**Background**
Teaching and research laboratories grow cultures and dissolve samples in 250 ml conical flasks that must be swirled for hours on an open bench. They need a small orbital platform shaker with a removable flask holder, which also takes other vessels when the holder is off.

**Goals**
- Carry the platform round a 10 mm circle, within 0.2 mm, without letting it spin. Existing protocols fix this figure.
- Run at any speed from 50 to 450 rpm, within 2% of the setting whatever the load. The user sets and reads speed and run time at the front.
- Hold five narrow-neck 250 ml flasks to ISO 1773 (body 85 mm, neck 34 mm, height 145 mm): four samples and a control. Each goes in and out singly by hand, with 60 N at most.
- Offer a flat area of at least 260 x 230 mm for other ware.
- Carry 5 kg besides the holder at every speed, without walking or lifting a foot.
- Let the holder come off without tools.

**Constraints**
- Body no more than 360 mm wide, 420 mm deep and 145 mm high without the holder.
- No more than 12 kg with holder and empty flasks.
- 230 V mains through an IEC 60320 C14 inlet, 60 W at most.
- Indoor use at 5 to 40 °C. Culture medium gets spilt. Surfaces are wiped with detergent or 70% ethanol; flasks are autoclaved at 121 °C.
- Protection to IP 40.
- 1,500 units a year.
- The maker is a laboratory equipment firm with its own machining, sheet metal, finishing, electronics and assembly. Its regular suppliers cover castings, forgings, extrusions, pressings, plastic and rubber mouldings, glassware, springs and catalogue parts.

The designer's answer:

**What the swirl does to the machine**

1. *Load case.* I set the top speed at 500 rpm, so that 450 is not the end of the dial. On a 5 mm radius that gives 52.4² x 0.005 = 13.7 m/s². The moving table weighs about 1.6 kg and the holder 0.8 kg. With 5 kg on top, 7.4 x 13.7 = 101 N turns with the cranks.

**A circle without spin**

2. *Three equal cranks.* One crank moves the platform but lets it spin, so it needs a linkage as well. Two cranks lose their guidance when both throws lie along the line between them. A third crank off that line cures this. Mine stand in a triangle 130 mm wide and 103 mm deep, each with a 5 mm throw. One is driven and two idle.

3. *Crank shafts.* Each is C45 steel with a 10 mm journal in two 6000 bearings and an 8 mm pin in a 608. If one pin takes all 101 N, 34.5 mm above the middle of the upper main bearing, the journal sees 101 x 34.5 / 98 = 36 MPa. The load turns with the cranks, so the outer rings are pressed in and the inner rings slide on.

4. *Keeping the idlers seated.* Four of the flasks stand outside the triangle, so a rocking load pulls up on a crank, by an estimated 60 N. A pair of disc springs under each journal's lower bearing presses with 240 N at its nominal height.

5. *One plate on three pins.* Unequal throws would jam the plate, so they are ground to within 0.01 mm. The plate is 3 mm steel on an iron base. An aluminium one would outgrow the base by about 0.03 mm over 130 mm for 20 K of warming, more than the throw tolerance.

**From 3,000 rpm to a slow swirl**

6. *Belt reduction.* A 30 W motor at 3,000 rpm gives 95 N mm. Pulleys of 144 and 25 mm pitch raise this to 0.55 N m and give 521 rpm, a reserve for the speed control. For the same torque at the crank, a direct motor would have to give 0.55 N m itself and run smoothly at 50 rpm. The round belt may slip, because a 20-slot disc on an idler measures the platform's real speed: 17 pulses a second at 50 rpm.

**Balancing a load that changes**

7. *Weight in the large pulley.* The iron pulley is heavy opposite the pin, by 20 kg mm. That balances 20 / 5 = 4.0 kg; table, holder and five full flasks weigh about 4.1 kg. Without it they would shake the bench with 4.1 x 13.7 = 56 N. The bare platform is overbalanced: (4.0 - 1.6) x 13.7 = 33 N. The two pulley screws sit off centre, so the weight fits only opposite the pin.

**Iron inside, sheet outside**

8. *Base.* One iron casting holds the bearing wells, motor posts and sensor seat, and its arms run to the four feet. A welded frame would need stress relief before boring. Iron also puts mass low down. All wells are bored in one set-up.

9. *Shell.* The pan is 1.2 mm steel and the housing 1.5 mm aluminium with welded sides. A moulded housing 320 mm wide would need a large tool for 1,500 a year. Of the shell, only the bowed console is moulded, in flame-retardant PC-ABS. Its face slopes at 30 degrees. One clear film covers display and four keys; only the speed knob's shaft passes through it, with an O-ring round it.

**Moving posts through a wet lid**

10. *Open passages with collars.* Four 12 mm stand-offs pass through 26 mm bores, which leaves 13 - 6 - 5 = 2 mm at the closest point. Bellows would close the holes, but flex 30 million times in 1,000 hours at 500 rpm. Instead, rubber collars stand 12 mm above the housing, under rubber covers that travel with the posts. The platform's skirt ends 9.5 mm above the housing, below the collars' mouths.

**Five flasks on 290 by 258 mm**

11. *Pattern.* Three 99 mm rings in a row need 297 mm, more than the platform has. Four at the corners and one in the middle, 103 mm from each of them, fit.

12. *Grip.* Single spring clamps would each need screws in the platform. I use one clear PETG holder with five EPDM rings. The 18 teeth of each ring stand 83 mm across and press on the cone just above the 85 mm belly. Holder and stainless floor sheet lift off as one after four M5 thumbscrews. Rubber rings under the sheet, 1 mm thick, seal round the screws on collars of the mat. Without these rings the collars would have to stand 0.5 mm above the mat's ribs, and other ware would rock on them.

**How the pieces are made**

- Housing, pan, platform, motor plate: laser cut and bent. Drive plate, floor sheet, slotted disc, panel foil: laser cut flat.
- Base and large pulley: sand cast with 2 degrees of draft, then machined.
- Cranks: turned, pin milled, seats ground.
- Bearing cups, small pulley, stand-offs, posts, eyelets: turned from bar.
- Console, knob, thumbscrew heads: injection moulded, with draft.
- Holder: vacuum formed from 2 mm sheet and routed.
- Mat, rings, feet, collars: compression moulded. Post covers, console seal, sealing rings of the floor sheet: die cut.
- Flasks: blown in a mould and annealed.
- Bought: motor, 45 W supply, inlet with switch and fuses, bearings, belt, springs, sensor, electronic components, fasteners.

**Order of assembly**

1. Press the bearings into the base. Fit pulley and disc to their cranks, insert all three cranks and secure them with springs, washers and screws.
2. Screw the stand-offs to the drive plate from below. Fit sensor, motor and belt, then cups and drive plate. Let the cups settle on their pins before tightening them.
3. Screw drive, supply and feet to the pan, snap in the inlet and wire up.
4. Build console and board into the housing, connect it and lower it over the stand-offs.
5. Snap on the covers, screw down the platform and lay the mat.
6. Fit the holder and load the flasks.

**Check against the brief**

- Orbit 10 ± 0.2 mm: to be tested. The throws allow ± 0.02 mm before bearing play. No spin: met, as three cranks guide the plate.
- 50 to 450 rpm within 2%: to be tested. The belt ratio gives 521 rpm at the motor's rated speed.
- Speed and run time set and read at the front: to be tested with the controller's software. Knob, four keys and three digits are there.
- Five flasks: met for room, missed for wide flasks; grip and the 60 N by hand are to be tested. I estimate 35 N to pull out an 85 mm flask, but 82 N for one of 87 mm, which would miss. One of 83 mm is only guided. The rings need longer, softer teeth that hold 83 mm and release 87 mm within 60 N, to be found by trial.
- Flat area: met. The mat's ribs are level over 284 x 250 mm, and its four collars end 0.5 mm below them.
- 5 kg at every speed: missed for tall loads. Centred 100 mm above the floor sheet at 450 rpm, the load alone takes 5 x 11.1 x 0.226 / 0.346 = 36 N off a foot that carries about 36 N, so the foot lifts. The feet must stand further apart; how far has to be worked out for 500 rpm with all moving masses. Until then such loads must run slower. The counterweight lies below the load and cannot cancel this couple.
- Not walking: to be tested. The sideways force alone needs a friction of up to 33 / 86 = 0.38, with the bare platform at 500 rpm.
- Holder off without tools: met.
- Size: met as drawn, 320 x 370 x 127.5 mm. That the wider stance of the feet stays within 360 x 420 mm is still to be checked.
- Mass: met, 10.1 kg.
- Power: to be tested. At an efficiency of 90%, the 45 W supply takes 45 / 0.9 = 50 W. C14 inlet: met.
- IP 40: missed at the passages, where 2 mm between cover and collar lets in a 1 mm wire. Stiffer covers that still snap over the posts must leave less than 1 mm there without rubbing, to be tried with the wire. The rest, spilt medium, wiping and 5 to 40 °C: to be tested. Flasks at 121 °C: met by borosilicate glass; holder and mat must stay out of the autoclave.
- 1,500 a year: the processes suit it; not costed.
- A belt change means lifting the drive plate off, and the platform's earth lead flexes on every turn. If it breaks, a loose mains wire could make the platform live; an insulating hood over mains wires and terminals must prevent that. Its shape and fixing have to be worked out with the wires in place, as pulley and drive plate move close by.

The model that follows has none of the changes to hood, feet, covers and flask rings yet. These four hold up its release.

design.py (build123d, millimetres) builds the pieces and their assembly, and ends with product, the parts list, where each made piece names the folder of its shop programs. Its other words: bodies: what moves as one, the first standing still; joins: how the copies of a body hold; joints: a tree, each at 0 in the pose drawn; after: joints that move first; holds_by: the pair that keeps a setting, or hand, or load; loose: taken away before the rest moves; stops: copies that meet at the end of a range; loops: pins that close a linkage; couples: gears, screws, belts and cables; followers: pushed along until they touch; springs: their two ends; order: each copy with the way it comes from, and how far; show: about six seconds of the product at work; comes_out: pulls right out; along: threaded on before the wire is fixed; in_place: wound, tied or threaded where it sits; carries: the load of its use; yearly: how many are made in a year; spec: the ratings, loads, sizes and flows of such a product; harnesses: wires and cables with their ends, holds and runs, cut to length; tolerances: datums, sizes and fits that matter, by piece. Part 1 of 2:

FILE: design.py
"""Orbital platform shaker (10 mm orbit, 30 to 500 rpm) with a holder for five 250 ml conical flasks."""
from math import acos, cos, degrees, radians, sin, tan

from build123d import *


# Housing and pan
WIDTH, FRONT, REAR, HEM, TOP, SKIN = 320, -174, 174, 22, 91, 1.5
BROW, CHIN, SLOPE = -132, 45, 30
SEAM = 0.2  # between the folded flanges of pan and platform
PROFILE = [(REAR, HEM), (REAR, TOP), (BROW, TOP), (FRONT, TOP - (BROW - FRONT) * tan(radians(SLOPE))), (FRONT, CHIN), (BROW, HEM)]
PAN_W, PAN_FRONT, PAN_RAMP, PAN_REAR, PAN_LEDGE, PAN_T = 292, -131, -108, 157, 24, 1.2
PAN_R = 0.6  # tight bends keep the corner gaps under 1 mm (IP 40)
FOOT_H, FOOT_WEB, FOOT_SQUEEZE, SLEEVE_D = 10, 4, 0.5, 7  # the washer squeezes the web until it seats on a sleeve
FLOOR = FOOT_H + PAN_T
FEET = [(x, y) for y in (-89, 139) for x in (-130, 130)]
HOUSING_SCREWS = [(x, y) for y in (-60, 115) for x in (-130, 130)]
INLET, INLET_CUT = Plane((-99, PAN_REAR, 51), x_dir=(-1, 0, 0), z_dir=(0, 1, 0)), (30, 38)
SUPPLY, SUPPLY_SIZE, SUPPLY_SCREWS = Pos(-117, 12, FLOOR), (52, 109, 33), [(0, -40), (0, 40)]
EARTH_STUDS, PLATE_STUD = [(-70, 145), (85, -92), (114, -22)], (94, -16)
PAN_CLAMP, PLATE_CLAMP, CLAMP_EYE = (114, 22), (100, 22), (9, 0, 2.6)  # they grip the drive plate's earth lead at both sides of the orbit
TOOTHED_T, LUG_T = 0.8, 0.8  # on each earth stud: toothed washer, lug, nut
RAMP = Pos(0, PAN_RAMP, FOOT_H) * Rot(X=-SLOPE) * Pos(0, -14, PAN_T)
TIE_MOUNTS = [RAMP * Pos(x, 0) * Rot(Z=turn) for x, turn in ((-100, -90), (-28, 90), (118, 90))]
M3_CLEAR, M4_CLEAR, M5_CLEAR, M3_SINK, M4_SINK, CLINCH_HOLE = 3.4, 4.5, 5.5, 6.72, 8.96, 5.4

# The bought inlet's switch: in each pole a sprung, greased plunger slides along a contact blade and tips it over a knife edge
ROCKER_Y, ROCKER_Z, ROCKER_SWING, POLES = 13, 1.5, 24, [(-7, 0), (7, 0)]
TRUNNION_D, TRUNNION_SPAN, SWITCH_PLAY = 1.2, 24, 0.1
GUIDE_W, GUIDE_L, PLUNGER_D, PLUNGER_L = 4.4, 9.8, 2.5, 7
BLADE_W, BLADE_L, BLADE_T, BLADE_TILT, KNIFE_DEPTH = 4.8, 8, 0.6, 22, 12.5  # the contacts open 3 mm
CLICK_WIRE, CLICK_D, CLICK_FREE, CLICK_SOLID, CLICK_RATE = 0.3, 2.4, 7, 3.9, 0.9  # the plungers' coil springs; rate in N/mm
PLUNGER_REACH = (KNIFE_DEPTH * cos(radians(BLADE_TILT)) - BLADE_T - PLUNGER_D / 2) / cos(radians(BLADE_TILT + ROCKER_SWING / 2)) + PLUNGER_D / 2
CLICK_FITTED = PLUNGER_REACH - PLUNGER_L

# Drive: three equal cranks in phase
THROW, THROW_BAND, ORBIT_Y = 5, 0.02, 26
CRANKS = [(0, 61), (-65, -42), (65, -42)]
PINS = [(x, y - THROW) for x, y in CRANKS]
MAIN_BEARING, PIN_BEARING = (10, 26, 8), (8, 22, 7)  # 6000 and 608: bore, outside, width
BASE_T, BASE_ARM, WELL_D, WELL_TOP, WELL_CLEAR, SPACER_H, CAST_DRAFT, CAST_FILLET = 9, 24, 46, 44, 22, 10, 2, 3
WELL_FLOOR = WELL_TOP - 2 * MAIN_BEARING[2] - SPACER_H
SPACER_D, WELL_LEAD = MAIN_BEARING[1] - 0.2, 1.2
RETAINERS = [(x + side * 17, y) for x, y in CRANKS for side in (-1, 1)]
BASE_PARTING, BASE_SCREWS, CLAMP_HOLES = FLOOR + 1.5, [(0, -42), (-65, 100), (65, 100)], [(-30, -42), (30, -42), (-97, 112), (97, 112)]
SEAT_D, SEAT_H, COLLAR_D, COLLAR_H, SHOULDER_D, SHOULDER_H = 14, 16, 32, 7, 11, 4
TIGHT, SLIDING = 0.008, 0.008  # the load turns with the cranks: outer rings are pressed (M7), inner rings slide (g6)
CUP_TIGHT = 0.018  # N7, as the aluminium cups grow more with heat than their bearings
JOURNAL_D, PIN_D = MAIN_BEARING[0] - SLIDING, PIN_BEARING[0] - SLIDING
SLIP, LEAD_IN, TAP_DEPTH, DRILL_DEPTH = 0.03, 0.4, 9.5, 12
SPRING, SPRING_H = (10.2, 20, 0.5), 1.5  # DIN 2093 C 20; working height of a pair, rim to rim, under each journal's lower, floating ring
SHORT = 0.3  # the pin ends inside its bearing, so that the washer clamps the ring
JOURNAL_L, PIN_L = WELL_TOP - WELL_FLOOR + SPRING_H, PIN_BEARING[2] - SHORT
COLLAR_Z = WELL_TOP + SEAT_H
PIN_Z = COLLAR_Z + COLLAR_H + SHOULDER_H
COLLAR_SCREWS = [(-11, 5), (11, 5)]  # off centre, so that the weight fits only opposite the pin
CUP_D, CUP_LIP, CUP_CLEAR, CUP_PCD = 40, 2.5, 19, 32
PLATE_Z, PLATE_T = PIN_Z + PIN_BEARING[2], 3  # steel, which grows with heat as the iron base does
BELT_D, BIG_PITCH, SMALL_PITCH, PULLEY_T = 3, 144, 25, 8  # 520 rpm from 3000, so that the speed loop has a reserve
WEIGHT_D, WEIGHT_H = 138, 15  # 20 kg mm against 4.1 kg: the table with half its rated load, as the holder with five full flasks is
HUB_D, HUB_H = 16, 7
MOTOR, MOTOR_D, MOTOR_H, MOTOR_SHAFT, MOTOR_PCD, MOTOR_EARS, MOTOR_PLATE_T = (0, -84), 45, 28, 5, 30, 38, 2
GUARD_Y, GUARD_H = -22, 30  # the motor plate's flange keeps the console's leads off pulley and belt
MOTOR_POSTS = [(side * MOTOR_EARS, MOTOR[1]) for side in (-1, 1)]
DISC_D, DISC_T, DISC_SLOTS = 52, 1, 20
SENSOR, SENSOR_HOLES = Pos(*CRANKS[2], WELL_TOP) * Rot(Z=-35) * Pos(42, 0), [(0, -11), (0, 11)]

# Platform and flask attachment
TABLE_W, TABLE_D, TABLE_H, TABLE_T = 290, 258, 21, 2
TABLE_Y, TABLE_Z = ORBIT_Y - THROW, 121.5
STANDOFFS = [(x, y) for y in (-65, 65) for x in (-95, 95)]
STANDOFF_D, STANDOFF_H = 12, TABLE_Z - TABLE_T - PLATE_Z - PLATE_T
PASSAGES = [(x, y + ORBIT_Y) for x, y in STANDOFFS]
GROMMET, GROMMET_SQUEEZE = (26, 32, 38), 0.3  # bore, hole, outside
GROMMET_H = 12  # a collar against spills round each passage, higher than the edge of the platform's skirt
COVER_GROOVE, COVER_GAP = 10, 2  # a groove in each stand-off holds a cover clear of that collar
COVER, COVER_Z = (COVER_GROOVE - 0.3, 46, 2), TOP + GROMMET_H + COVER_GAP
GROOVE_Z = COVER_Z - PLATE_Z - PLATE_T
BUSH_D, BUSH_H, EYELET_FLARE = 7.1, 5, (10, 0.5)  # the eyelets seat on threaded bushes as the tray meets the mat
MAT_T, TRAY_T = BUSH_H - TABLE_T + EYELET_FLARE[1], 1
MAT_SQUEEZE, TRAY_SEAL = 0.5, (12, 18, 1)  # rings under the tray seal on collars round the bushes and spring the thumbscrews
SEAL_SEAT = MAT_T + MAT_SQUEEZE - TRAY_SEAL[2]  # these collars end below the ribs, so that other ware stands level
TRAY_Z = TABLE_Z + MAT_T + TRAY_T
TRAY_SIZE = (TABLE_W - 1, TABLE_D - 1)
DECK_X, DECK_Y, DECK_CORNER, DECK_H, OPENING = 141, 121, 41, 21.2, 94
DECK_T, FLANGE_T = 1.7, 1.6  # 2 mm sheet, thinned by forming
RING_D, RING_H, RING_BORE = 99, 3, 89
LIP_BORE, LIP_ROOT, LIP_TEETH, SCALLOP_R = 83, 88, 18, 9  # the teeth catch flasks of 85 +/- 1
LIP_Z, LIP_TIP, LIP_T = -2.2, 0.8, 3.6  # their tips lie just over the flask's belly
FLASKS = [(-80, -65), (80, -65), (0, 0), (-80, 65), (80, 65)]
POSTS, POST_D, POST_H, POST_THREAD, POST_HOLE = [(-60, 0), (60, 0), (0, -56), (0, 56)], 6, DECK_H - DECK_T, 8, 4
CORNERS = [(x, y) for y in (-115, 115) for x in (-130, 130)]
EYELET_D, EYELET_BORE, EYELET_HOLE, EYELET_HEAD = 8, 6, 9, (14, 1.5)
THUMB_D, THUMB_H, NECK_D, NECK_H, THUMB_BOLT_Z = 22, 22.5, 14, 11.5, 15
THUMB_Z = TRAY_Z + FLANGE_T + EYELET_HEAD[1]
# ISO 1773 narrow-neck flask, 250 ml: (radius, height, rounding)
FLASK_OUTER = [(0, 0), (47.5, 0, 15), (17, 104, 20), (17, 140.5, 6), (22, 145, 1.2), (18, 145)]
FLASK_INNER = [(0, 1.6), (45.4, 1.6, 13.4), (15.4, 103.8, 21.6), (15.4, 141.5, 6), (18, 145)]
FLASK_MARKS = [23, 34.3, 48.1, 66.8]  # heights of 100, 150, 200 and 250 ml
MARK_W, MARK_DEPTH = 0.8, 0.1

# Console: its face is z = 0, and the row of keys is y = 0
WALL, CONSOLE_W, CONSOLE_TOP, CONSOLE_HEEL, BOW_Y, BOW_R, BOW_Z = 2.5, 195, 23.5, -151, -196, 255, 40
BOW_FILLET = 1.5  # inside, between the face and the bowed front
PANEL = Pos(23, BROW, TOP) * Rot(X=SLOPE) * Pos(0, -27, WALL)
FOIL_W, FOIL_TOP, FOIL_SIDE, FOIL_LOW, FOIL_T, FILM_T, LINE_W = 192, 22.5, -23, -45.5, 0.075, 0.1, 0.5
SEAL_X, SEAL_LOW, SEAL_W, SEAL_T, SEAL_GROOVE = 94.5, -19, 5, 1, 0.7  # foam tape under the console's top and sides
O_RING, O_RING_SEAT = (6, 1.5), (8.5, 1.8)  # on the dial's shaft: bore and cord; diameter and depth
DISPLAY, DISPLAY_CUT, DISPLAY_R = (-70.5, 0), (33, 15), 2
DIGITS = [(DISPLAY[0] + 10.7 * k, 0) for k in (-1, 0, 1)]
KEYS, KEY_D, KEY_TRAVEL = [(-40.5 + 15 * k, 0) for k in range(4)], 13, 0.3
LAMPS = [(-43.5, 8.5), (-28.5, 8.5), (-28.5, -8.5)]
LAMP_NOTCH = 3  # each lamp's hole opens into its key's
BUZZER = (41, 14)  # it sounds through the foil
DIAL, DIAL_R, DIAL_START, DIAL_SWEEP, DIAL_TICKS, TICK_L, DIAL_SET = (54, 0), 17, 180, 270, 10, 2, 135
KNOB_Z, KNOB_H, KNOB_D, CAP_D, CAP_T, CAP_EDGE = 1.5, 9, 30, 27, 2, 0.7
KNOB_HUB, KNOB_RING_H = 9.5, 2.5
POINTER = (4.5, 11.5, 1, 0.4)  # from, to, width, depth
BOARD_GAP, BOARD_T, BOARD_SIZE, BOARD_X = 8, 1.6, (168, 44), -6
BOARD_Z = -WALL - SKIN - BOARD_GAP
BOARD_SCREWS = [(x, y) for x in (-82, -18, 72) for y in (-13.5, 13.5)]
CONSOLE_HOLES = {KEY_D + 1: KEYS, 6.5: [DIAL], M3_CLEAR: [*LAMPS, BUZZER, *BOARD_SCREWS]}
SOCKETS = {"J1": ((-71, 16), ["+24V", "GND"]), "J2": ((-4, 16), ["+24V", "GND", "PWM", "FAULT"]), "J3": ((60, 17), ["+5V", "GND", "TACHO"])}
HOUSING_STUD = (89, 0)

BELOW = (Align.CENTER, Align.CENTER, Align.MIN)
CUT, FLIP = Mode.SUBTRACT, Rot(X=180)


def polar(radius, angle):
    return radius * cos(radians(angle)), radius * sin(radians(angle))


def bolt_circle(diameter):
    return [polar(diameter / 2, 90 + 120 * k) for k in range(3)]


def point(place, *local):
    return tuple((place * Pos(*local)).position)


def outline(points):
    """A closed outline; a third number rounds that corner."""
    with BuildSketch() as sketch:
        Polygon([p[:2] for p in points], align=None)
        for x, y, *radius in points:
            if radius:
                fillet(sketch.vertices().sort_by_distance((x, y, 0))[0], radius[0])
    return sketch.sketch


def turned(points, mode=Mode.ADD, place=Pos()):
    revolve(place * (Plane.XZ * outline(points)), Axis.Z.located(place), mode=mode)


def rod(diameter, low, high, at=((0, 0),), mode=Mode.ADD):
    with Locations([(x, y, low) for x, y in at]):
        Cylinder(diameter / 2, high - low, align=BELOW, mode=mode)


def bore(diameter, low, high, at=((0, 0),)):
    rod(diameter, low, high, at, CUT)


def block(length, width, low, high, at=((0, 0),), mode=Mode.ADD, radius=0, taper=0):
    with BuildSketch(Plane.XY.offset(low)) as sketch, Locations(list(at)):
        RectangleRounded(length, width, radius) if radius else Rectangle(length, width)
    extrude(sketch.sketch, high - low, taper=taper, mode=mode)


def tapped(places, size=4, pitch=0.7, thread=TAP_DEPTH, depth=DRILL_DEPTH):
    """Blind tapped holes that go down from each place."""
    core = (size - pitch) / 2
    for place in places:
        turned([(0, 0), (0, -depth), (core, core * tan(radians(20)) - depth), (core, -thread), (size / 2, -thread), (size / 2, 0)], CUT, place)


def bend_line(points, radius):
    """The outer face of bent sheet, through its corners."""
    corners = [Vector(p) for p in points]
    with BuildLine() as line:
        start = corners[0]
        for before, corner, after in zip(corners, corners[1:], corners[2:]):
            come, go = (corner - before).normalized(), (after - corner).normalized()
            setback = radius * tan(radians(come.get_angle(go) / 2))
            Line(start, corner - come * setback)
            start = TangentArc(corner - come * setback, corner + go * setback, tangent=come) @ 1
        Line(start, corners[-1])
    return line.line


def bent(points, t, r):
    """The section of bent sheet with inner radius r; the points run anticlockwise along its outer face."""
    with BuildSketch() as section:
        with BuildLine():
            add(bend_line(points, r + t))
            offset(amount=t, side=Side.LEFT)
        make_face()
    return section.sketch


def folded(along, across, cheek, t, r):
    """A folded box: its sections along Y and across X, and the outline of the sides that close its corners."""
    half = max(x for x, _ in across)
    *flanges, web = bend_line(along, r + t).edges().filter_by(GeomType.LINE).sort_by(SortBy.LENGTH)
    extrude(Plane.YZ * bent(along, t, r), half - r - t - SEAM, both=True)
    for flange in flanges:
        extrude(Plane.YZ * bent([flange @ 0, flange @ 1], t, r), half - t - SEAM, both=True)
    extrude(Plane.XZ.offset(-web.center().X) * bent(across, t, r), web.length / 2 - SEAM, both=True)
    for side in (-1, 1):
        extrude(Plane.YZ.offset(side * (half - t / 2)) * outline(cheek), t / 2, both=True)


# ---------------------------------------------------------------- enclosure

def make_housing():
    with BuildPart() as openings:  # behind the console
        block(*DISPLAY_CUT, -5, 0, [DISPLAY], radius=1)
        rod(5, -5, 0, [*KEYS, *LAMPS, BUZZER])
        rod(8, -5, 0, [DIAL])
        rod(M3_CLEAR, -5, 0, BOARD_SCREWS)
        rod(4, -5, 0, [HOUSING_STUD])
    with BuildPart() as housing:
        extrude(Plane.YZ * bent(PROFILE, SKIN, SKIN), WIDTH / 2 - SKIN, both=True)
        block(100, 10, HEM, 76, [(-76, REAR)], CUT)
        bore(GROMMET[1], TOP - SKIN, TOP, PASSAGES)
        bore(M4_CLEAR + 0.5, TOP - SKIN, TOP, HOUSING_SCREWS)
        add(PANEL * openings.part, mode=CUT)
    return housing.part


def make_housing_side():
    with BuildPart() as side:
        extrude(outline([PROFILE[0], *[(*corner, 2 * SKIN) for corner in PROFILE[1:-1]], PROFILE[-1]]), SKIN)
    return side.part


def make_pan():
    half, top, relief, rise = PAN_W / 2, TOP - SKIN, PAN_R + PAN_T + SEAM, tan(radians(SLOPE))
    lip, step = PAN_FRONT + PAN_R + PAN_T, PAN_RAMP - SEAM
    along = [(PAN_FRONT, FOOT_H + (PAN_RAMP - PAN_FRONT) * rise), (PAN_RAMP, FOOT_H), (PAN_REAR, FOOT_H), (PAN_REAR, top - SEAM)]
    across = [(PAN_LEDGE - half, top), (-half, top), (-half, FOOT_H), (half, FOOT_H), (half, top), (half - PAN_LEDGE, top)]
    cheek = [(lip, FOOT_H + (PAN_RAMP - lip) * rise), (PAN_RAMP - relief / rise, FOOT_H + relief),
             (PAN_REAR, FOOT_H + relief), (PAN_REAR, top - relief), (step, top - relief), (step, top - SEAM), (lip, top - SEAM)]
    with BuildPart() as pan:
        # Lips shut the channels between pan and housing
        with BuildSketch(Plane.XY.offset(HEM + 1)):
            add(bent([(half - PAN_T, lip + 5), (half - PAN_T, PAN_FRONT), (WIDTH / 2 - SKIN - 0.5, PAN_FRONT)], PAN_T, PAN_R))
        extrude(amount=top - SEAM - HEM - 1)
        mirror(about=Plane.YZ)
        folded(along, across, cheek, PAN_T, PAN_R)
        bore(M4_CLEAR, FOOT_H, FLOOR, FEET + BASE_SCREWS)
        bore(M3_CLEAR, FOOT_H, FLOOR, [point(SUPPLY, *p)[:2] for p in SUPPLY_SCREWS])
        bore(4, FOOT_H, FLOOR, EARTH_STUDS)
        bore(3, FOOT_H, FLOOR, [PAN_CLAMP])
        bore(CLINCH_HOLE, top - PAN_T, top, HOUSING_SCREWS)
        with BuildSketch(INLET):
            Rectangle(*INLET_CUT)
        extrude(amount=-PAN_T, mode=CUT)
    return pan.part


def make_grommet():
    inside, hole, outside = (d / 2 for d in GROMMET)
    groove, bead = hole + GROMMET_SQUEEZE, GROMMET_SQUEEZE - SKIN
    with BuildPart() as grommet:
        turned([(groove, 0), (outside, 0), (outside, 1.5), (inside + 2.5, 3), (inside + 1.5, GROMMET_H), (inside, GROMMET_H),
                (inside, -SKIN - 2), (hole, -SKIN - 2), (hole + 1.3, bead), (groove, bead)])
    return grommet.part


def make_foot():
    seat, grip = FOOT_H - FOOT_WEB - FOOT_SQUEEZE, SLEEVE_D / 2 - 0.1
    with BuildPart() as foot:
        turned([(7, 0), (12.5, 0, 1.5), (13, FOOT_H), (grip, FOOT_H), (grip, seat), (6.7, seat)])
    return foot.part


# ---------------------------------------------------------------- console

def nose(grow):
    """The housing's body, grown all round."""
    with BuildPart() as body:
        with BuildSketch(Plane.YZ):
            add(outline([(y, z, 2 * SKIN) if y == FRONT else (y, z) for y, z in PROFILE]))
            if grow:
                offset(amount=grow, kind=Kind.INTERSECTION)
        extrude(amount=WIDTH / 2, both=True)
    return body.part


def bow(inset):
    """The console's bowed front with its conical underside."""
    radius, low = BOW_R - inset, BOW_Z + inset
    with BuildPart() as body:
        turned([(0, low - radius / 6), (radius, low, 1), (radius, TOP), (0, TOP)], place=Pos(PANEL.position.X, BOW_Y + BOW_R))
        split(bisect_by=Plane(PANEL).offset(-inset), keep=Keep.BOTTOM)
        add(flanks(inset), mode=Mode.INTERSECT)
        if inset:
            fillet(body.edges().filter_by(GeomType.ELLIPSE), BOW_FILLET)
    return body.part


def flanks(inset):
    """The room between the console's sides, which are drafted toward the front."""
    half, lean = CONSOLE_W / 2 - inset, (BROW - BOW_Y) * tan(radians(0.8)) / 2
    with BuildPart() as body:
        with BuildSketch(Pos(PANEL.position.X, 0)):
            add(outline([(half - lean, BOW_Y - 1), (half + lean, BROW - 2), (-half - lean, BROW - 2), (lean - half, BOW_Y - 1)]))
        extrude(amount=TOP + WALL)
    return body.part


def make_console_seal(height=SEAL_T):
    """It sticks to console and housing, and leads spills round the openings; downhill it is open."""
    with BuildPart() as seal:
        length, middle = CONSOLE_TOP - SEAL_LOW, (CONSOLE_TOP + SEAL_LOW) / 2
        block(2 * SEAL_X, length, 0, height, [(0, middle)])
        block(2 * (SEAL_X - SEAL_W), length, 0, height, [(0, middle - SEAL_W)], CUT)
    return seal.part


def seal_groove():
    return PANEL * Pos(0, 0, -WALL) * make_console_seal(SEAL_GROOVE)


def console_shell():
    with BuildPart() as shell:
        add(nose(WALL))
        add(flanks(0), mode=Mode.INTERSECT)
        add(bow(0))
        split(bisect_by=Plane(PANEL * Pos(0, CONSOLE_TOP) * Rot(X=90)))
        block(WIDTH, 40, 0, CHIN, [(0, CONSOLE_HEEL + 20)], CUT)
        add(bow(WALL), mode=CUT)
        add(nose(0), mode=CUT)
        add(seal_groove(), mode=CUT)
    return shell.part


def make_console():
    with BuildPart() as openings:  # under the foil
        block(*DISPLAY_CUT, -WALL, 0, [DISPLAY], radius=DISPLAY_R)
        for diameter, places in CONSOLE_HOLES.items():
            rod(diameter, -WALL, 0, places)
        for x, y in LAMPS:
            block(LAMP_NOTCH, abs(y), -WALL, 0, [(x, y / 2)])
        rod(O_RING_SEAT[0], -O_RING_SEAT[1], 0, [DIAL])
        with Locations([Pos(*screw) * FLIP for screw in BOARD_SCREWS]):
            Cone(M3_SINK / 2, M3_CLEAR / 2, (M3_SINK - M3_CLEAR) / 2, align=BELOW)
    with BuildPart() as console:
        add(console_shell())
        add(PANEL * openings.part, mode=CUT)
    return console.part


def foil_blank():
    half = FOIL_W / 2
    with BuildSketch() as blank:
        with BuildLine():
            Polyline((half, FOIL_SIDE), (half, FOIL_TOP), (-half, FOIL_TOP), (-half, FOIL_SIDE))
            ThreePointArc((-half, FOIL_SIDE), (0, FOIL_LOW), (half, FOIL_SIDE))
        make_face()
        with Locations(DIAL):
            Circle(3.4, mode=CUT)
    return blank.sketch


def make_panel_film():
    """The clear outer ply: one smooth skin over display, lamps, keys and scale."""
    with BuildPart() as film:
        extrude(foil_blank(), FILM_T)
    return film.part


def make_panel_foil():
    """The dark ply under the film, with windows and ticks. Slits inside the console's holes free the keys."""
    key_rim = Edge.make_circle(KEY_D / 2, start_angle=10, end_angle=170)
    dial_arc = Edge.make_circle(DIAL_R, start_angle=DIAL_START - DIAL_SWEEP, end_angle=DIAL_START)
    with BuildPart() as foil:
        with BuildSketch():
            add(foil_blank())
            with Locations(DISPLAY):
                Rectangle(31, 14, mode=CUT)
            with Locations(LAMPS):
                Circle(1, mode=CUT)
            with Locations(KEYS), PolarLocations(0, 2):
                SlotArc(key_rim, LINE_W, mode=CUT)
            with Locations(DIAL):
                SlotArc(dial_arc, LINE_W, mode=CUT)
                with PolarLocations(DIAL_R + TICK_L / 2, DIAL_TICKS, DIAL_START, -DIAL_SWEEP, endpoint=True):
                    SlotCenterToCenter(TICK_L, LINE_W, mode=CUT)
        extrude(amount=FOIL_T)
    return foil.part


def make_control_board():
    with BuildPart() as board:
        block(*BOARD_SIZE, 0, BOARD_T, [(BOARD_X, 0)])
        bore(3.2, 0, BOARD_T, BOARD_SCREWS)
        bore(2.2, 0, BOARD_T, [(DIAL[0], y) for y in (-4.4, 4.4)])  # the potentiometer's lugs
    return board.part


def flatted(diameter, flat, low, high, mode=Mode.ADD):
    """A D-shaft whose flat lies that far from the axis, toward +x."""
    with BuildSketch(Plane.XY.offset(low)) as section:
        Circle(diameter / 2)
        split(bisect_by=Plane.YZ.offset(flat), keep=Keep.BOTTOM)
    extrude(section.sketch, high - low, mode=mode)


def make_knob():
    foot, crown, ceiling = KNOB_D / 2, CAP_D / 2, KNOB_H - WALL
    with BuildPart() as knob:
        turned([(0, 0), (KNOB_HUB / 2, 0), (KNOB_HUB / 2, KNOB_RING_H), (4.9, ceiling, 0.6), (crown - 1.6, ceiling, 1), (foot - 2, 0), (foot, 0), (foot, 1), (crown, KNOB_H), (0, KNOB_H)])
        flatted(5.92, 1.46, 0, ceiling, CUT)  # for a 6 x 4.5 D-shaft
        block(1.2, 12, 0, ceiling - 1, mode=CUT, taper=1)  # a spring ring closes the slit hub
    return knob.part


def make_knob_cap():
    start, end, width, depth = POINTER
    with BuildPart() as cap:
        rod(CAP_D, 0, CAP_T)
        chamfer(cap.edges().sort_by(Axis.Z)[-1], CAP_EDGE)
        with BuildSketch(Plane.XY.offset(CAP_T)):
            SlotCenterPoint(((start + end) / 2, 0), (end, 0), width)
        extrude(amount=-depth, mode=CUT)
    return cap.part


# ---------------------------------------------------------------- drive

def base_casting(stock=0):
    """The iron frame with its wells, posts and pads; stock stands on the faces that are milled."""
    main, left, right = CRANKS
    arms = [(main, FEET[2]), (main, FEET[3]), (left, FEET[0]), (right, FEET[1]), (left, MOTOR_POSTS[0]), (right, MOTOR_POSTS[1]),
            (main, left), (main, right), (left, right)]
    parting, top = Plane.XY.offset(BASE_PARTING), FLOOR + BASE_T
    with BuildPart() as casting:
        with BuildSketch(parting) as bosses:
            with Locations(CRANKS):
                Circle(WELL_D / 2 + 1)
            with Locations(MOTOR_POSTS):
                Circle(8.5)
            with Locations(Pos(0, 0, -WELL_TOP) * SENSOR):
                SlotOverall(37, 14, rotation=90)
        extrude(amount=WELL_TOP + stock - BASE_PARTING, taper=CAST_DRAFT)
        with BuildSketch(parting):
            offset(bosses.sketch_local, CAST_FILLET + 1)
        extrude(amount=top - BASE_PARTING, taper=CAST_DRAFT)
        fillet([edge for foot in casting.faces().filter_by(Plane.XY).group_by(Axis.Z)[1] for edge in foot.inner_wires().edges()], CAST_FILLET)
        for start, end in arms:
            with BuildSketch(parting):
                SlotCenterPoint((Vector(start) + end) / 2, end, BASE_ARM)
            extrude(amount=top - BASE_PARTING, taper=CAST_DRAFT)
        with BuildSketch(parting), Locations(FEET + BASE_SCREWS):
            Circle(BASE_ARM / 2 - 1)
        extrude(amount=FLOOR - stock - BASE_PARTING, taper=15)
    return casting.part


def base_top_holes():
    return RETAINERS + MOTOR_POSTS + [point(SENSOR, *p)[:2] for p in SENSOR_HOLES]


def make_drive_base():
    with BuildPart() as base:
        add(base_casting())
        bore(WELL_CLEAR, FLOOR, WELL_TOP, CRANKS)
        bore(MAIN_BEARING[1] - TIGHT, WELL_FLOOR, WELL_TOP, CRANKS)  # M7
        with BuildSketch(Plane.XY.offset(WELL_TOP - WELL_LEAD)), Locations(CRANKS):
            Circle((MAIN_BEARING[1] - TIGHT) / 2)
        extrude(amount=WELL_LEAD, taper=-30, mode=CUT)
        bore(4, FLOOR, FLOOR + BASE_T, FEET + BASE_SCREWS)
        bore(M5_CLEAR, FLOOR, FLOOR + BASE_T, CLAMP_HOLES)
        tapped(Pos(*p, WELL_TOP) for p in base_top_holes())
    return base.part


def make_bearing_spacer():
    return make_ring(WELL_CLEAR, SPACER_D, SPACER_H)


def make_eccentric():
    collar = SEAT_H + COLLAR_H
    pin_top, journal = collar + SHOULDER_H + PIN_L, -JOURNAL_L
    with BuildPart() as shaft:
        rod(JOURNAL_D, journal, 0)
        rod(SEAT_D - SLIP, 0, SEAT_H)
        rod(COLLAR_D, SEAT_H, collar)
        rod(SHOULDER_D, collar, collar + SHOULDER_H, [(0, -THROW)])
        rod(PIN_D, collar, pin_top, [(0, -THROW)])
        ends = shaft.edges().sort_by(Axis.Z)
        chamfer([ends[0], ends[-1]], LEAD_IN)
        bore(4, SEAT_H, collar, COLLAR_SCREWS)
        tapped([Pos(0, -THROW, pin_top), Pos(0, 0, journal) * FLIP])
    return shaft.part


def grooved_rim(pitch):
    """A pulley's disc, whose groove takes the whole belt."""
    rod(pitch + BELT_D, -PULLEY_T, 0)
    with BuildSketch(Plane.XZ) as groove, Locations(((pitch + BELT_D) / 2, -PULLEY_T / 2)):
        SlotCenterToCenter(BELT_D, BELT_D)
    revolve(groove.sketch, Axis.Z, mode=CUT)


def pulley_hollows():
    """The pocket and windows that leave one half of the pulley heavy."""
    low = -PULLEY_T - WEIGHT_H - 3
    with BuildPart() as hollows:
        with BuildSketch(Plane.XY.offset(low)) as pocket:
            Circle(WEIGHT_D / 2 - 5)
            split(bisect_by=Plane.XZ)
            Circle(WELL_D / 2 + 7)
            fillet(pocket.vertices().filter_by_position(Axis.Y, -1, 1), 5)
        extrude(amount=-PULLEY_T - low, taper=CAST_DRAFT)
        fillet(hollows.edges().group_by(Axis.Z)[-1], 3)
        with BuildSketch(Plane.XY.offset(low)), PolarLocations(40, 3, 215, 165):
            Circle(16)
        extrude(amount=3 - low, taper=CAST_DRAFT)
    return hollows.part


def make_weighted_pulley():
    with BuildPart() as pulley:
        grooved_rim(BIG_PITCH)
        rod(WEIGHT_D, -PULLEY_T - WEIGHT_H, -PULLEY_T)
        add(pulley_hollows(), mode=CUT)
        bore(SEAT_D, -PULLEY_T, 0)
        with Locations([Pos(*p, -PULLEY_T) * FLIP for p in COLLAR_SCREWS]):
            CounterSinkHole(M4_CLEAR / 2, M4_SINK / 2, PULLEY_T, 90)
    return pulley.part


def make_motor_pulley():
    with BuildPart() as pulley:
        grooved_rim(SMALL_PITCH)
        rod(HUB_D, 0, HUB_H)
        bore(MOTOR_SHAFT, -PULLEY_T, HUB_H)
        with BuildSketch(Plane.YZ), Locations((0, HUB_H / 2)):
            Circle(1.5)
        extrude(amount=HUB_D, mode=CUT)
    return pulley.part


def make_motor_plate():
    with BuildPart() as plate:
        extrude(Plane.YZ * bent([(GUARD_Y, GUARD_H), (GUARD_Y, 0), (MOTOR_D / 2, 0)], MOTOR_PLATE_T, MOTOR_PLATE_T), MOTOR_EARS + 8, both=True)
        with BuildSketch():
            Circle(8.2)
            with Locations(bolt_circle(MOTOR_PCD)):
                Circle(M3_CLEAR / 2)
            with GridLocations(2 * MOTOR_EARS, 0, 2, 1):
                SlotCenterToCenter(6, M4_CLEAR, rotation=90)
        extrude(amount=MOTOR_PLATE_T, mode=CUT)
    return plate.part


def make_sensor_disc():
    with BuildPart() as disc:
        with BuildSketch():
            Circle(DISC_D / 2)
            with PolarLocations(DISC_D / 2 - 5, DISC_SLOTS):
                SlotOverall(7, 3, mode=CUT)
        extrude(amount=DISC_T)
        bore(SEAT_D + 0.3, 0, DISC_T)
        bore(M4_CLEAR, 0, DISC_T, COLLAR_SCREWS)
    return disc.part


def make_bearing_cup():
    _, seat, depth = PIN_BEARING
    with BuildPart() as cup:
        rod(CUP_D, -CUP_LIP, depth)
        bore(CUP_CLEAR, -CUP_LIP, 0)
        bore(seat - CUP_TIGHT, 0, depth)  # N7
        bore(4, -CUP_LIP, depth, bolt_circle(CUP_PCD))
    return cup.part


def cup_screws():
    return [(x + u, y + v) for x, y in PINS for u, v in bolt_circle(CUP_PCD)]


def make_drive_plate():
    with BuildPart() as plate:
        block(212, 166, 0, PLATE_T, [(0, 14)], radius=12)
        block(54, 74, 0, PLATE_T, [(-55, 19), (55, 19)], CUT, radius=12)
        bore(CUP_CLEAR, 0, PLATE_T, PINS)  # with the pin screws out, plate and cups lift off as one for a change of belt
        bore(M4_CLEAR + 0.5, 0, PLATE_T, cup_screws())  # the cups settle on their pins before they are screwed tight
        bore(M5_CLEAR, 0, PLATE_T, [(x, y + TABLE_Y) for x, y in STANDOFFS])
        bore(4, 0, PLATE_T, [PLATE_STUD])
        bore(3, 0, PLATE_T, [PLATE_CLAMP])
    return plate.part


def make_standoff():
    with BuildPart() as standoff:
        rod(STANDOFF_D, 0, STANDOFF_H)
        add(Pos(0, 0, GROOVE_Z) * make_ring(COVER_GROOVE, *COVER[1:]), mode=CUT)
        tapped([Pos(0, 0, STANDOFF_H)])
        tapped([FLIP], 5, 0.8)  # the larger screw stays tight when the platform's is undone
    return standoff.part


def make_drip_cover():
    return make_ring(*COVER)


# ---------------------------------------------------------------- platform and attachment

def make_platform():
    x, y, relief = TABLE_W / 2, TABLE_D / 2, 2 * TABLE_T + SEAM
    along, across = ([(half, -TABLE_H), (half, 0), (-half, 0), (-half, -TABLE_H)] for half in (y, x))
    with BuildPart() as platform:
        folded(along, across, [(y, -TABLE_H), (y, -relief), (-y, -relief), (-y, -TABLE_H)], TABLE_T, TABLE_T)
        bore(M4_CLEAR, -TABLE_T, 0, STANDOFFS)
        bore(BUSH_D, -TABLE_T, 0, CORNERS)
    return platform.part


def make_mat():
    rim, above, below, web = 3, 6, -6, MAT_T - 1
    with BuildPart() as mat:
        block(TABLE_W + 2 * rim, TABLE_D + 2 * rim, below, above, radius=rim)
        fillet(mat.edges().group_by(Axis.Z)[-1], 1)
        block(TABLE_W, TABLE_D, below, 0, mode=CUT)
        block(TABLE_W, TABLE_D, web, above, mode=CUT, radius=1)
        block(4, TABLE_D - 8, web, MAT_T, [(17.5 * k, 0) for k in range(-8, 9)], radius=1)  # non-slip ribs
        rod(14, web, MAT_T, STANDOFFS)  # closed pockets for the platform's screws
        bore(9, 0, web - 0.1, STANDOFFS)
        rod(TRAY_SEAL[1], web, SEAL_SEAT, CORNERS)
        bore(TRAY_SEAL[1] + 2, SEAL_SEAT, MAT_T, CORNERS)  # the ribs make room for the tray's seals
        bore(TRAY_SEAL[0], 0, SEAL_SEAT, CORNERS)
    return mat.part


def make_tray():
    with BuildPart() as tray:
        block(*TRAY_SIZE, -TRAY_T, 0, radius=3)
        bore(EYELET_D + 0.2, -TRAY_T, 0, CORNERS)
        bore(3, -TRAY_T, 0, POSTS)
    return tray.part


def make_tray_seal():
    return make_ring(*TRAY_SEAL)


def deck(inset, height):
    """The holder's raised octagon; with an inset of one wall, the room under it."""
    x, y, c = DECK_X, DECK_Y, DECK_CORNER
    corners = [(x, c - y), (x, y - c), (x - c, y), (c - x, y), (-x, y - c), (-x, c - y), (c - x, -y), (x - c, -y)]
    with BuildPart() as body:
        with BuildSketch():
            add(outline([(*corner, 6) for corner in corners]))
            if inset:
                offset(amount=-inset)
        extrude(amount=height, taper=3)
        fillet(body.edges().group_by(Axis.Z)[-1], 2 + FLANGE_T - inset)
    return body.part


def make_holder():
    with BuildPart() as holder:
        block(*TRAY_SIZE, 0, FLANGE_T)
        add(deck(0, DECK_H))
        add(deck(FLANGE_T, POST_H), mode=CUT)
        bore(OPENING, POST_H, DECK_H, FLASKS)
        bore(POST_HOLE, POST_H, DECK_H, POSTS)
        bore(EYELET_HOLE, 0, FLANGE_T, CORNERS)
    return holder.part


def make_flask_ring():
    """A bead that holds on the deck's edge by its groove. The teeth of its lip, drawn free, press on the flask above its belly."""
    groove, outer, inner, lip, low = OPENING / 2, RING_D / 2, RING_BORE / 2, LIP_BORE / 2, -DECK_T - 2.5
    with BuildPart() as ring:
        turned([(groove, 0), (outer, 0), (outer, RING_H, 2), (inner, RING_H, 2),
                (inner, low + LIP_T, 1), (lip, LIP_Z + LIP_TIP / 2, 0.4), (lip, LIP_Z - LIP_TIP / 2, 0.4),
                (inner, low), (groove + 0.5, low), (groove + 2, -DECK_T - 1), (groove + 2, -DECK_T), (groove, -DECK_T)])
        with BuildSketch(), PolarLocations(LIP_ROOT / 2 - SCALLOP_R, LIP_TEETH):
            Circle(SCALLOP_R)
        extrude(amount=low, mode=CUT)
    return ring.part


def make_post():
    with BuildPart() as post:
        rod(POST_D, 0, POST_H)
        bore(2.5, 0, POST_H)
        bore(3, 0, POST_THREAD)
        bore(3, POST_H - POST_THREAD, POST_H)
    return post.part


def make_eyelet(flared=True):
    flare, thick = EYELET_FLARE
    tail = thick if flared else thick * (flare ** 2 - EYELET_BORE ** 2) / (EYELET_D ** 2 - EYELET_BORE ** 2)
    with BuildPart() as eyelet:
        rod(EYELET_HEAD[0], FLANGE_T, FLANGE_T + EYELET_HEAD[1])
        rod(EYELET_D, -TRAY_T, FLANGE_T)
        rod(flare if flared else EYELET_D, -TRAY_T - tail, -TRAY_T)
        Hole(EYELET_BORE / 2)
    return eyelet.part


def make_thumbscrew_head():
    head, neck = THUMB_D / 2, NECK_D / 2
    with BuildPart() as knob:
        turned([(0, 0), (neck - 0.4, 0), (neck, THUMB_H - 3, 0.6), (head - 2.5, THUMB_H - 3, 0.6), (head - 2.2, NECK_H),
                (head, NECK_H), (head - 0.2, THUMB_H - 2), (head - 1.5, THUMB_H), (0, THUMB_H)])
        with BuildSketch(Plane.XY.offset(NECK_H)), PolarLocations(head, 36):
            RegularPolygon(0.5, 4)
        extrude(amount=THUMB_H - NECK_H, taper=-1, mode=CUT)
        block(THUMB_D, 1, THUMB_H - 0.3, THUMB_H, [(0, 3.5 * k) for k in range(-2, 3)], CUT)
        add(Pos(0, 0, THUMB_BOLT_Z) * make_thumbscrew_bolt(), mode=CUT)
    return knob.part


def flask_radius(z):
    (foot, _, _), (neck, high, _) = FLASK_OUTER[1:3]
    return foot + (neck - foot) * z / high


def make_flask():
    with BuildPart() as flask:
        turned(FLASK_OUTER + FLASK_INNER[-2::-1])
        for z in FLASK_MARKS:
            block(2, 20, z - MARK_W, z, [(MARK_DEPTH - flask_radius(z) - 1, 0)], CUT)
    return flask.part


# ---------------------------------------------------------------- bought parts

def make_ring(inside, outside, height):
    with BuildPart() as ring:
        rod(outside, 0, height)
        bore(inside, 0, height)
    return ring.part


def make_bearing(inside, outside, width, parting):
    rings = []
    for span, ball, mode in (((parting + 0.1, outside), 1, Mode.ADD), ((inside, parting), 1.05, CUT)):
        with BuildPart() as ring:
            add(make_ring(*span, width))
            with Locations((0, 0, width / 2)):
                Torus(parting / 2, ball, mode=mode)
        rings.append(ring.part)
    return rings


def hexagon(flats, low, high, mode=Mode.ADD):
    with BuildSketch(Plane.XY.offset(low)) as section:
        RegularPolygon(flats / 2, 6, major_radius=False)
    extrude(section.sketch, high - low, mode=mode)


def make_nut(size, flats, height):
    with BuildPart() as nut:
        hexagon(flats, 0, height)
        bore(size, 0, height)
    return nut.part


def make_button_screw(size, length):
    with BuildPart() as screw:  # ISO 7380
        turned([(0, 0), (0.95 * size, 0), (0.95 * size, 0.1 * size), (0.75 * size, 0.38 * size), (0.42 * size, 0.55 * size), (0, 0.55 * size)])
        rod(size, -length, 0)
        hexagon(size / 2 + 0.5, 0.2 * size, size, CUT)
    return screw.part


def make_countersunk_screw(size, length):
    with BuildPart() as screw:  # ISO 10642
        turned([(0, 0), (0, -length), (size / 2, -length), (size / 2, -0.62 * size), (1.12 * size, 0)])
        hexagon(size / 2 + 0.5, -0.4 * size, 0, CUT)
    return screw.part


def make_set_screw():
    with BuildPart() as screw:
        rod(3, -6, 0)
        hexagon(1.5, -2, 0, CUT)
    return screw.part


def make_thumbscrew_bolt():
    with BuildPart() as bolt:
        hexagon(8, 0, 3.5)
        rod(5, -25, 0)
    return bolt.part


def make_clinch_nut():
    with BuildPart() as nut:
        rod(7.9, 0, 2)
        rod(CLINCH_HOLE, -0.9, 0)
        bore(4, -0.9, 2)
    return nut.part


def make_pin(diameter, length):
    with BuildPart() as pin:
        rod(diameter, 0, length)
    return pin.part


def make_belt():
    span = CRANKS[0][1] - MOTOR[1]
    angle = degrees(acos((BIG_PITCH - SMALL_PITCH) / 2 / span)) - 90
    (x, y), (u, v) = polar(BIG_PITCH / 2, angle), polar(SMALL_PITCH / 2, angle)
    with BuildPart() as belt:
        with BuildLine() as path:
            run = Line((u, v - span), (x, y))
            ThreePointArc((x, y), (0, BIG_PITCH / 2), (-x, y))
            Line((-x, y), (-u, v - span))
            ThreePointArc((-u, v - span), (0, -span - SMALL_PITCH / 2), (u, v - span))
        with BuildSketch(Plane(run @ 0, x_dir=(0, 0, 1), z_dir=run % 0)):
            Circle(BELT_D / 2)
        sweep(path=path.wire())
    return belt.part


def make_motor():
    with BuildPart() as motor:
        rod(MOTOR_D, -MOTOR_H, 0)
        rod(16, 0, 2)
        block(14, 6, -14, -6, [(0, -MOTOR_D / 2)])
        bore(MOTOR_SHAFT + 0.05, -20, 2)
        bore(3, -7, 0, bolt_circle(MOTOR_PCD))
    return motor.part


def make_motor_shaft():
    with BuildPart() as shaft:
        rod(MOTOR_SHAFT - 0.01, -20, 8)
        flatted(MOTOR_SHAFT - 0.01, 2, 8, 23)
    return shaft.part


def make_sensor():
    disc = SEAT_H - DISC_T / 2
    with BuildPart() as sensor:
        block(10, 32, 0, 2, radius=3)
        block(8, 11, 0, disc + 5)
        block(20, 6, disc - 5, disc + 5, [(-13, 0)])
        block(10, 6, disc - 2, disc + 2, [(-18, 0)], CUT)
        bore(M4_CLEAR, 0, 2, SENSOR_HOLES)
    return sensor.part


def make_power_supply():
    width, length, height = SUPPLY_SIZE
    with BuildPart() as supply:
        block(width, length - 20, 0, height, radius=2)
        block(width - 10, length, 0, 20)
        bore(3, 0, 6, SUPPLY_SCREWS)
    return supply.part


def make_inlet():
    width, height = INLET_CUT
    stop = point(Rot(X=ROCKER_SWING / 2), 0, GUIDE_W / 2, -GUIDE_L)[1]
    knife = ROCKER_Z - KNIFE_DEPTH
    floor = knife - BLADE_L / 2 * sin(radians(BLADE_TILT))
    with BuildPart() as inlet:
        block(width + 4, height + 4, 0, 2.5, radius=2)
        block(width - 0.3, height - 0.3, -22, 0)
        block(width + 0.8, 8, -PAN_T - 2, -PAN_T)  # snap barbs
        with BuildSketch(Plane.XY.offset(2.5)):  # IEC 60320 C14
            add(outline([(-12.2, -17), (12.2, -17), (12.2, -5), (7.8, -0.6), (-7.8, -0.6), (-12.2, -5)]))
        extrude(amount=-17, mode=CUT)
        block(2, 4, -15, -2, [(-7, -11), (7, -11)])
        block(2, 4, -15, 1, [(0, -7)])
        block(24, 6, 2.5, 3.5, [(0, 3.5)])  # fuse drawer
        block(20.4, 11, -4, 2.5, [(0, ROCKER_Y)], CUT)
        with Locations((0, ROCKER_Y, ROCKER_Z)):
            Cylinder((TRUNNION_D + SWITCH_PLAY) / 2, TRUNNION_SPAN + SWITCH_PLAY, rotation=(0, 90, 0), mode=CUT)
        # A chamber for each pole, whose walls stop the rocker; knife edge and fixed contact are one with its floor
        for x, _ in POLES:
            block(BLADE_W + SWITCH_PLAY, 2 * stop, floor, 0, [(x, ROCKER_Y)], CUT)
            with BuildSketch(Plane.YZ.offset(x)):
                add(outline([(ROCKER_Y - 1, floor), (ROCKER_Y + 1, floor), (ROCKER_Y, knife)]))
            extrude(amount=(BLADE_W + SWITCH_PLAY) / 2, both=True)
        block(0.8, 4.8, -29, -22, [(-9, 10), (9, 10), (0, -10)])
    return inlet.part


def make_rocker():
    with BuildPart() as rocker:
        with BuildSketch(Plane.YZ):
            add(outline([(-4, -2), (4, -2), (4.5, 1.5), (0, 2), (-4.5, 3.5)]))
        extrude(amount=10.15, both=True)
        Cylinder(TRUNNION_D / 2, TRUNNION_SPAN, rotation=(0, 90, 0))
        with Locations(at(POLES, 0, Rot(X=-ROCKER_SWING / 2) * FLIP)):
            Box(GUIDE_W, GUIDE_W, GUIDE_L, align=BELOW)
            Cylinder((PLUNGER_D + SWITCH_PLAY) / 2, GUIDE_L, align=BELOW, mode=CUT)
    return rocker.part


def make_rocker_plunger():
    with BuildPart() as plunger:
        rod(PLUNGER_D, 0, PLUNGER_L - PLUNGER_D / 2)
        with Locations((0, 0, PLUNGER_L - PLUNGER_D / 2)):
            Sphere(PLUNGER_D / 2, arc_size1=0, align=BELOW)
    return plunger.part

def make_contact_blade():
    with BuildPart() as blade:
        block(BLADE_W, BLADE_L, 0, BLADE_T)
    return blade.part


def make_tie_mount():
    with BuildPart() as mount:
        block(19, 19, 0, 1.5, radius=2)
        block(6, 8, 1.5, 5)
        block(6, 4, 1.5, 3.5, mode=CUT)
    return mount.part


def make_disc_spring():
    inside, outside, thick = SPRING
    crest = SPRING_H / 2 + 0.1  # drawn into the ring or washer that it presses
    with BuildPart() as spring:
        turned([(outside / 2 - thick, 0), (outside / 2, 0), (outside / 2, thick), (inside / 2, crest), (inside / 2, crest - thick)])
    return spring.part


def make_cable_clamp():
    reach, _, height = CLAMP_EYE
    with BuildPart() as clamp:
        block(reach + 4, 8, 0, 2, [(reach / 2 - 2, 0)])
        with Locations(Pos(CLAMP_EYE) * Rot(X=90)):
            Cylinder(height, 8)
            Cylinder(1.3, 8, mode=CUT)
        bore(M3_CLEAR, 0, 2)
    return clamp.part


def make_o_ring():
    inside, cord = O_RING
    with BuildPart() as ring:
        Torus((inside + cord) / 2, cord / 2)
    return ring.part


def make_digit():
    with BuildPart() as digit:
        block(2.4, 12.7, 0, 4, [(-3.8, 0), (3.8, 0)])
        block(10, 13, 4, 11)
        block(4.6, 1, 10.7, 11, [(0, y) for y in (-5, 0, 5)], CUT)
        block(1, 4, 10.7, 11, [(x, y) for x in (-3, 3) for y in (-2.5, 2.5)], CUT)
    return digit.part


def make_key_switch():
    with BuildPart() as switch:
        block(6, 6, 0, 3.5)
        bore(3.6, 1, 3.5)
    return switch.part


def make_led():
    with BuildPart() as led:
        turned([(0, 0), (2, 0), (2, 7.5), (1.5, 7.5), (1.5, 11.8, 1.4), (0, 11.8)])
    return led.part


def make_potentiometer():
    with BuildPart() as body:
        block(10, 11, 0, 6.8)
        bore(6.1, 2, 6.8)
    return body.part


def make_potentiometer_shaft():
    with BuildPart() as shaft:
        rod(6, 2, 13)
        flatted(6, 1.5, 13, 20)
    return shaft.part


def at(points, z, turn=Rot(), frame=Pos()):
    return [frame * Pos(x, y, z) * turn for x, y in points]


def copies(piece, *places):
    return [place * piece for group in places for place in group]


TABLE, ROCKER = Pos(0, TABLE_Y), INLET.location * Pos(0, ROCKER_Y, ROCKER_Z)
GUIDES, BLADES = at(POLES, 0, Rot(X=-ROCKER_SWING / 2) * FLIP, ROCKER), at(POLES, -KNIFE_DEPTH, Rot(X=BLADE_TILT), ROCKER)
KNOB = PANEL * Pos(*DIAL) * Rot(Z=DIAL_SET)
EARTHS = [*at(EARTH_STUDS, FLOOR), PANEL * Pos(*HOUSING_STUD, -WALL - SKIN) * FLIP, Pos(*PLATE_STUD, PLATE_Z + PLATE_T)]
CLAMPS = [Pos(*PAN_CLAMP, FLOOR), Pos(*PLATE_CLAMP, PLATE_Z + PLATE_T)]

if __name__ == "__main__":
    m3x5, m3x6, m3x8, m4x8, m4x10, m4x12, m5x10 = (make_button_screw(*size) for size in ((3, 5), (3, 6), (3, 8), (4, 8), (4, 10), (4, 12), (5, 10)))
    washer = make_ring(4.3, 12, 1)
    (main_outer, main_inner), (pin_outer, pin_inner) = make_bearing(*MAIN_BEARING, 15.1), make_bearing(*PIN_BEARING, 12.5)
    main_bearings = at(CRANKS, WELL_FLOOR) + at(CRANKS, WELL_TOP - MAIN_BEARING[2])
    assembly = Compound(children=[
        Pos() * make_pan(),  # Pan-1
        Pos() * make_housing(),  # Housing-1
        *copies(make_housing_side(), [Plane.YZ.offset(x).location for x in (-WIDTH / 2, WIDTH / 2 - SKIN)]),  # Housing side
        *copies(make_clinch_nut(), at(HOUSING_SCREWS, TOP - SKIN - PAN_T, FLIP)),  # Pan nut
        *copies(make_ring(4.3, 9, 0.8), at(HOUSING_SCREWS, TOP)),  # Sealing washer
        *copies(m4x8, at(HOUSING_SCREWS, TOP + 0.8)),  # Housing screw
        *copies(make_grommet(), at(PASSAGES, TOP)),  # Grommet
        *copies(make_foot(), at(FEET, 0)),  # Foot
        *copies(make_ring(4.3, SLEEVE_D, FOOT_WEB), at(FEET, FOOT_H, FLIP)),  # Foot sleeve
        *copies(washer, at(FEET, FOOT_H - FOOT_WEB, FLIP)),  # Foot washer
        *copies(m4x12, at(FEET, FOOT_H - FOOT_WEB - 1, FLIP)),  # Foot screw
        INLET.location * make_inlet(),  # Mains inlet-1
        ROCKER * make_rocker(),  # Mains rocker-1
        *copies(make_ring(CLICK_D - 2 * CLICK_WIRE, CLICK_D, CLICK_FITTED), GUIDES),  # Rocker spring
        *copies(make_rocker_plunger(), [place * Pos(0, 0, CLICK_FITTED) for place in GUIDES]),  # Rocker plunger
        *copies(make_contact_blade(), BLADES),  # Contact blade
        SUPPLY * make_power_supply(),  # Power supply-1
        *copies(m3x6, at(SUPPLY_SCREWS, -PAN_T, FLIP, SUPPLY)),  # Supply screw
        *copies(make_pin(4, 10), at(EARTH_STUDS, FOOT_H), at([HOUSING_STUD], -WALL, FLIP, PANEL), at([PLATE_STUD], PLATE_Z)),  # Earth stud
        *copies(make_ring(4.3, 8, TOOTHED_T), EARTHS),  # Earth washer
        *copies(make_nut(4, 7, 3.2), [place * Pos(0, 0, TOOTHED_T + LUG_T) for place in EARTHS]),  # Earth nut
        *copies(make_pin(3, 10), at([PAN_CLAMP], FOOT_H), at([PLATE_CLAMP], PLATE_Z)),  # Clamp stud
        *copies(make_cable_clamp(), CLAMPS),  # Cable clamp
        *copies(make_nut(3, 5.5, 4), [place * Pos(0, 0, 2) for place in CLAMPS]),  # Clamp nut
        *copies(make_tie_mount(), TIE_MOUNTS),  # Tie mount
        Pos() * make_drive_base(),  # Drive base-1
        *copies(m4x8, at(BASE_SCREWS, FOOT_H, FLIP)),  # Base screw
        *copies(main_outer, main_bearings),  # Main bearing outer
        *copies(main_inner, main_bearings),  # Main bearing inner
        *copies(make_bearing_spacer(), at(CRANKS, WELL_FLOOR + MAIN_BEARING[2])),  # Bearing spacer
        *copies(washer, at(RETAINERS, WELL_TOP)),  # Retaining washer
        *copies(m4x8, at(RETAINERS, WELL_TOP + 1)),  # Retaining screw
        *copies(make_eccentric(), at(CRANKS, WELL_TOP)),  # Eccentric
        *copies(make_disc_spring(), at(CRANKS, WELL_FLOOR - SPRING_H / 2), at(CRANKS, WELL_FLOOR - SPRING_H / 2, FLIP)),  # Disc spring
        *copies(make_ring(4.3, 15, 1.2), at(CRANKS, WELL_FLOOR - SPRING_H, FLIP)),  # Journal washer
        *copies(m4x8, at(CRANKS, WELL_FLOOR - SPRING_H - 1.2, FLIP)),  # Journal screw
        Pos(*CRANKS[0], COLLAR_Z) * make_weighted_pulley(),  # Weighted pulley-1
        *copies(make_countersunk_screw(4, 14), at(COLLAR_SCREWS, COLLAR_Z - PULLEY_T, FLIP, Pos(*CRANKS[0]))),  # Pulley screw
        Pos(*CRANKS[2], COLLAR_Z - DISC_T) * make_sensor_disc(),  # Sensor disc-1
        *copies(m4x8, at(COLLAR_SCREWS, COLLAR_Z - DISC_T, FLIP, Pos(*CRANKS[2]))),  # Disc screw
        SENSOR * make_sensor(),  # Speed sensor-1
        *copies(m4x8, at(SENSOR_HOLES, 2, frame=SENSOR)),  # Sensor screw
        Pos(*MOTOR, WELL_TOP) * make_motor(),  # Motor-1
        Pos(*MOTOR, WELL_TOP) * make_motor_shaft(),  # Motor shaft-1
        Pos(*MOTOR, WELL_TOP) * make_motor_plate(),  # Motor plate-1
        *copies(m3x8, at(bolt_circle(MOTOR_PCD), WELL_TOP + MOTOR_PLATE_T, frame=Pos(*MOTOR))),  # Motor screw
        *copies(washer, at(MOTOR_POSTS, WELL_TOP + MOTOR_PLATE_T)),  # Tension washer
        *copies(m4x10, at(MOTOR_POSTS, WELL_TOP + MOTOR_PLATE_T + 1)),  # Tension screw
        Pos(*MOTOR, COLLAR_Z) * make_motor_pulley(),  # Motor pulley-1
        Pos(HUB_D / 2, MOTOR[1], COLLAR_Z + HUB_H / 2) * Rot(Y=90) * make_set_screw(),  # Set screw-1
        Pos(*CRANKS[0], COLLAR_Z - PULLEY_T / 2) * make_belt(),  # Belt-1
        *copies(make_bearing_cup(), at(PINS, PIN_Z)),  # Bearing cup
        *copies(pin_outer, at(PINS, PIN_Z)),  # Pin bearing outer
        *copies(pin_inner, at(PINS, PIN_Z)),  # Pin bearing inner
        *copies(washer, at(PINS, PLATE_Z)),  # Pin washer
        *copies(m4x8, at(PINS, PLATE_Z + 1)),  # Pin screw
        Pos(0, 0, PLATE_Z) * make_drive_plate(),  # Drive plate-1
        *copies(m4x12, at(cup_screws(), PLATE_Z + PLATE_T)),  # Cup screw
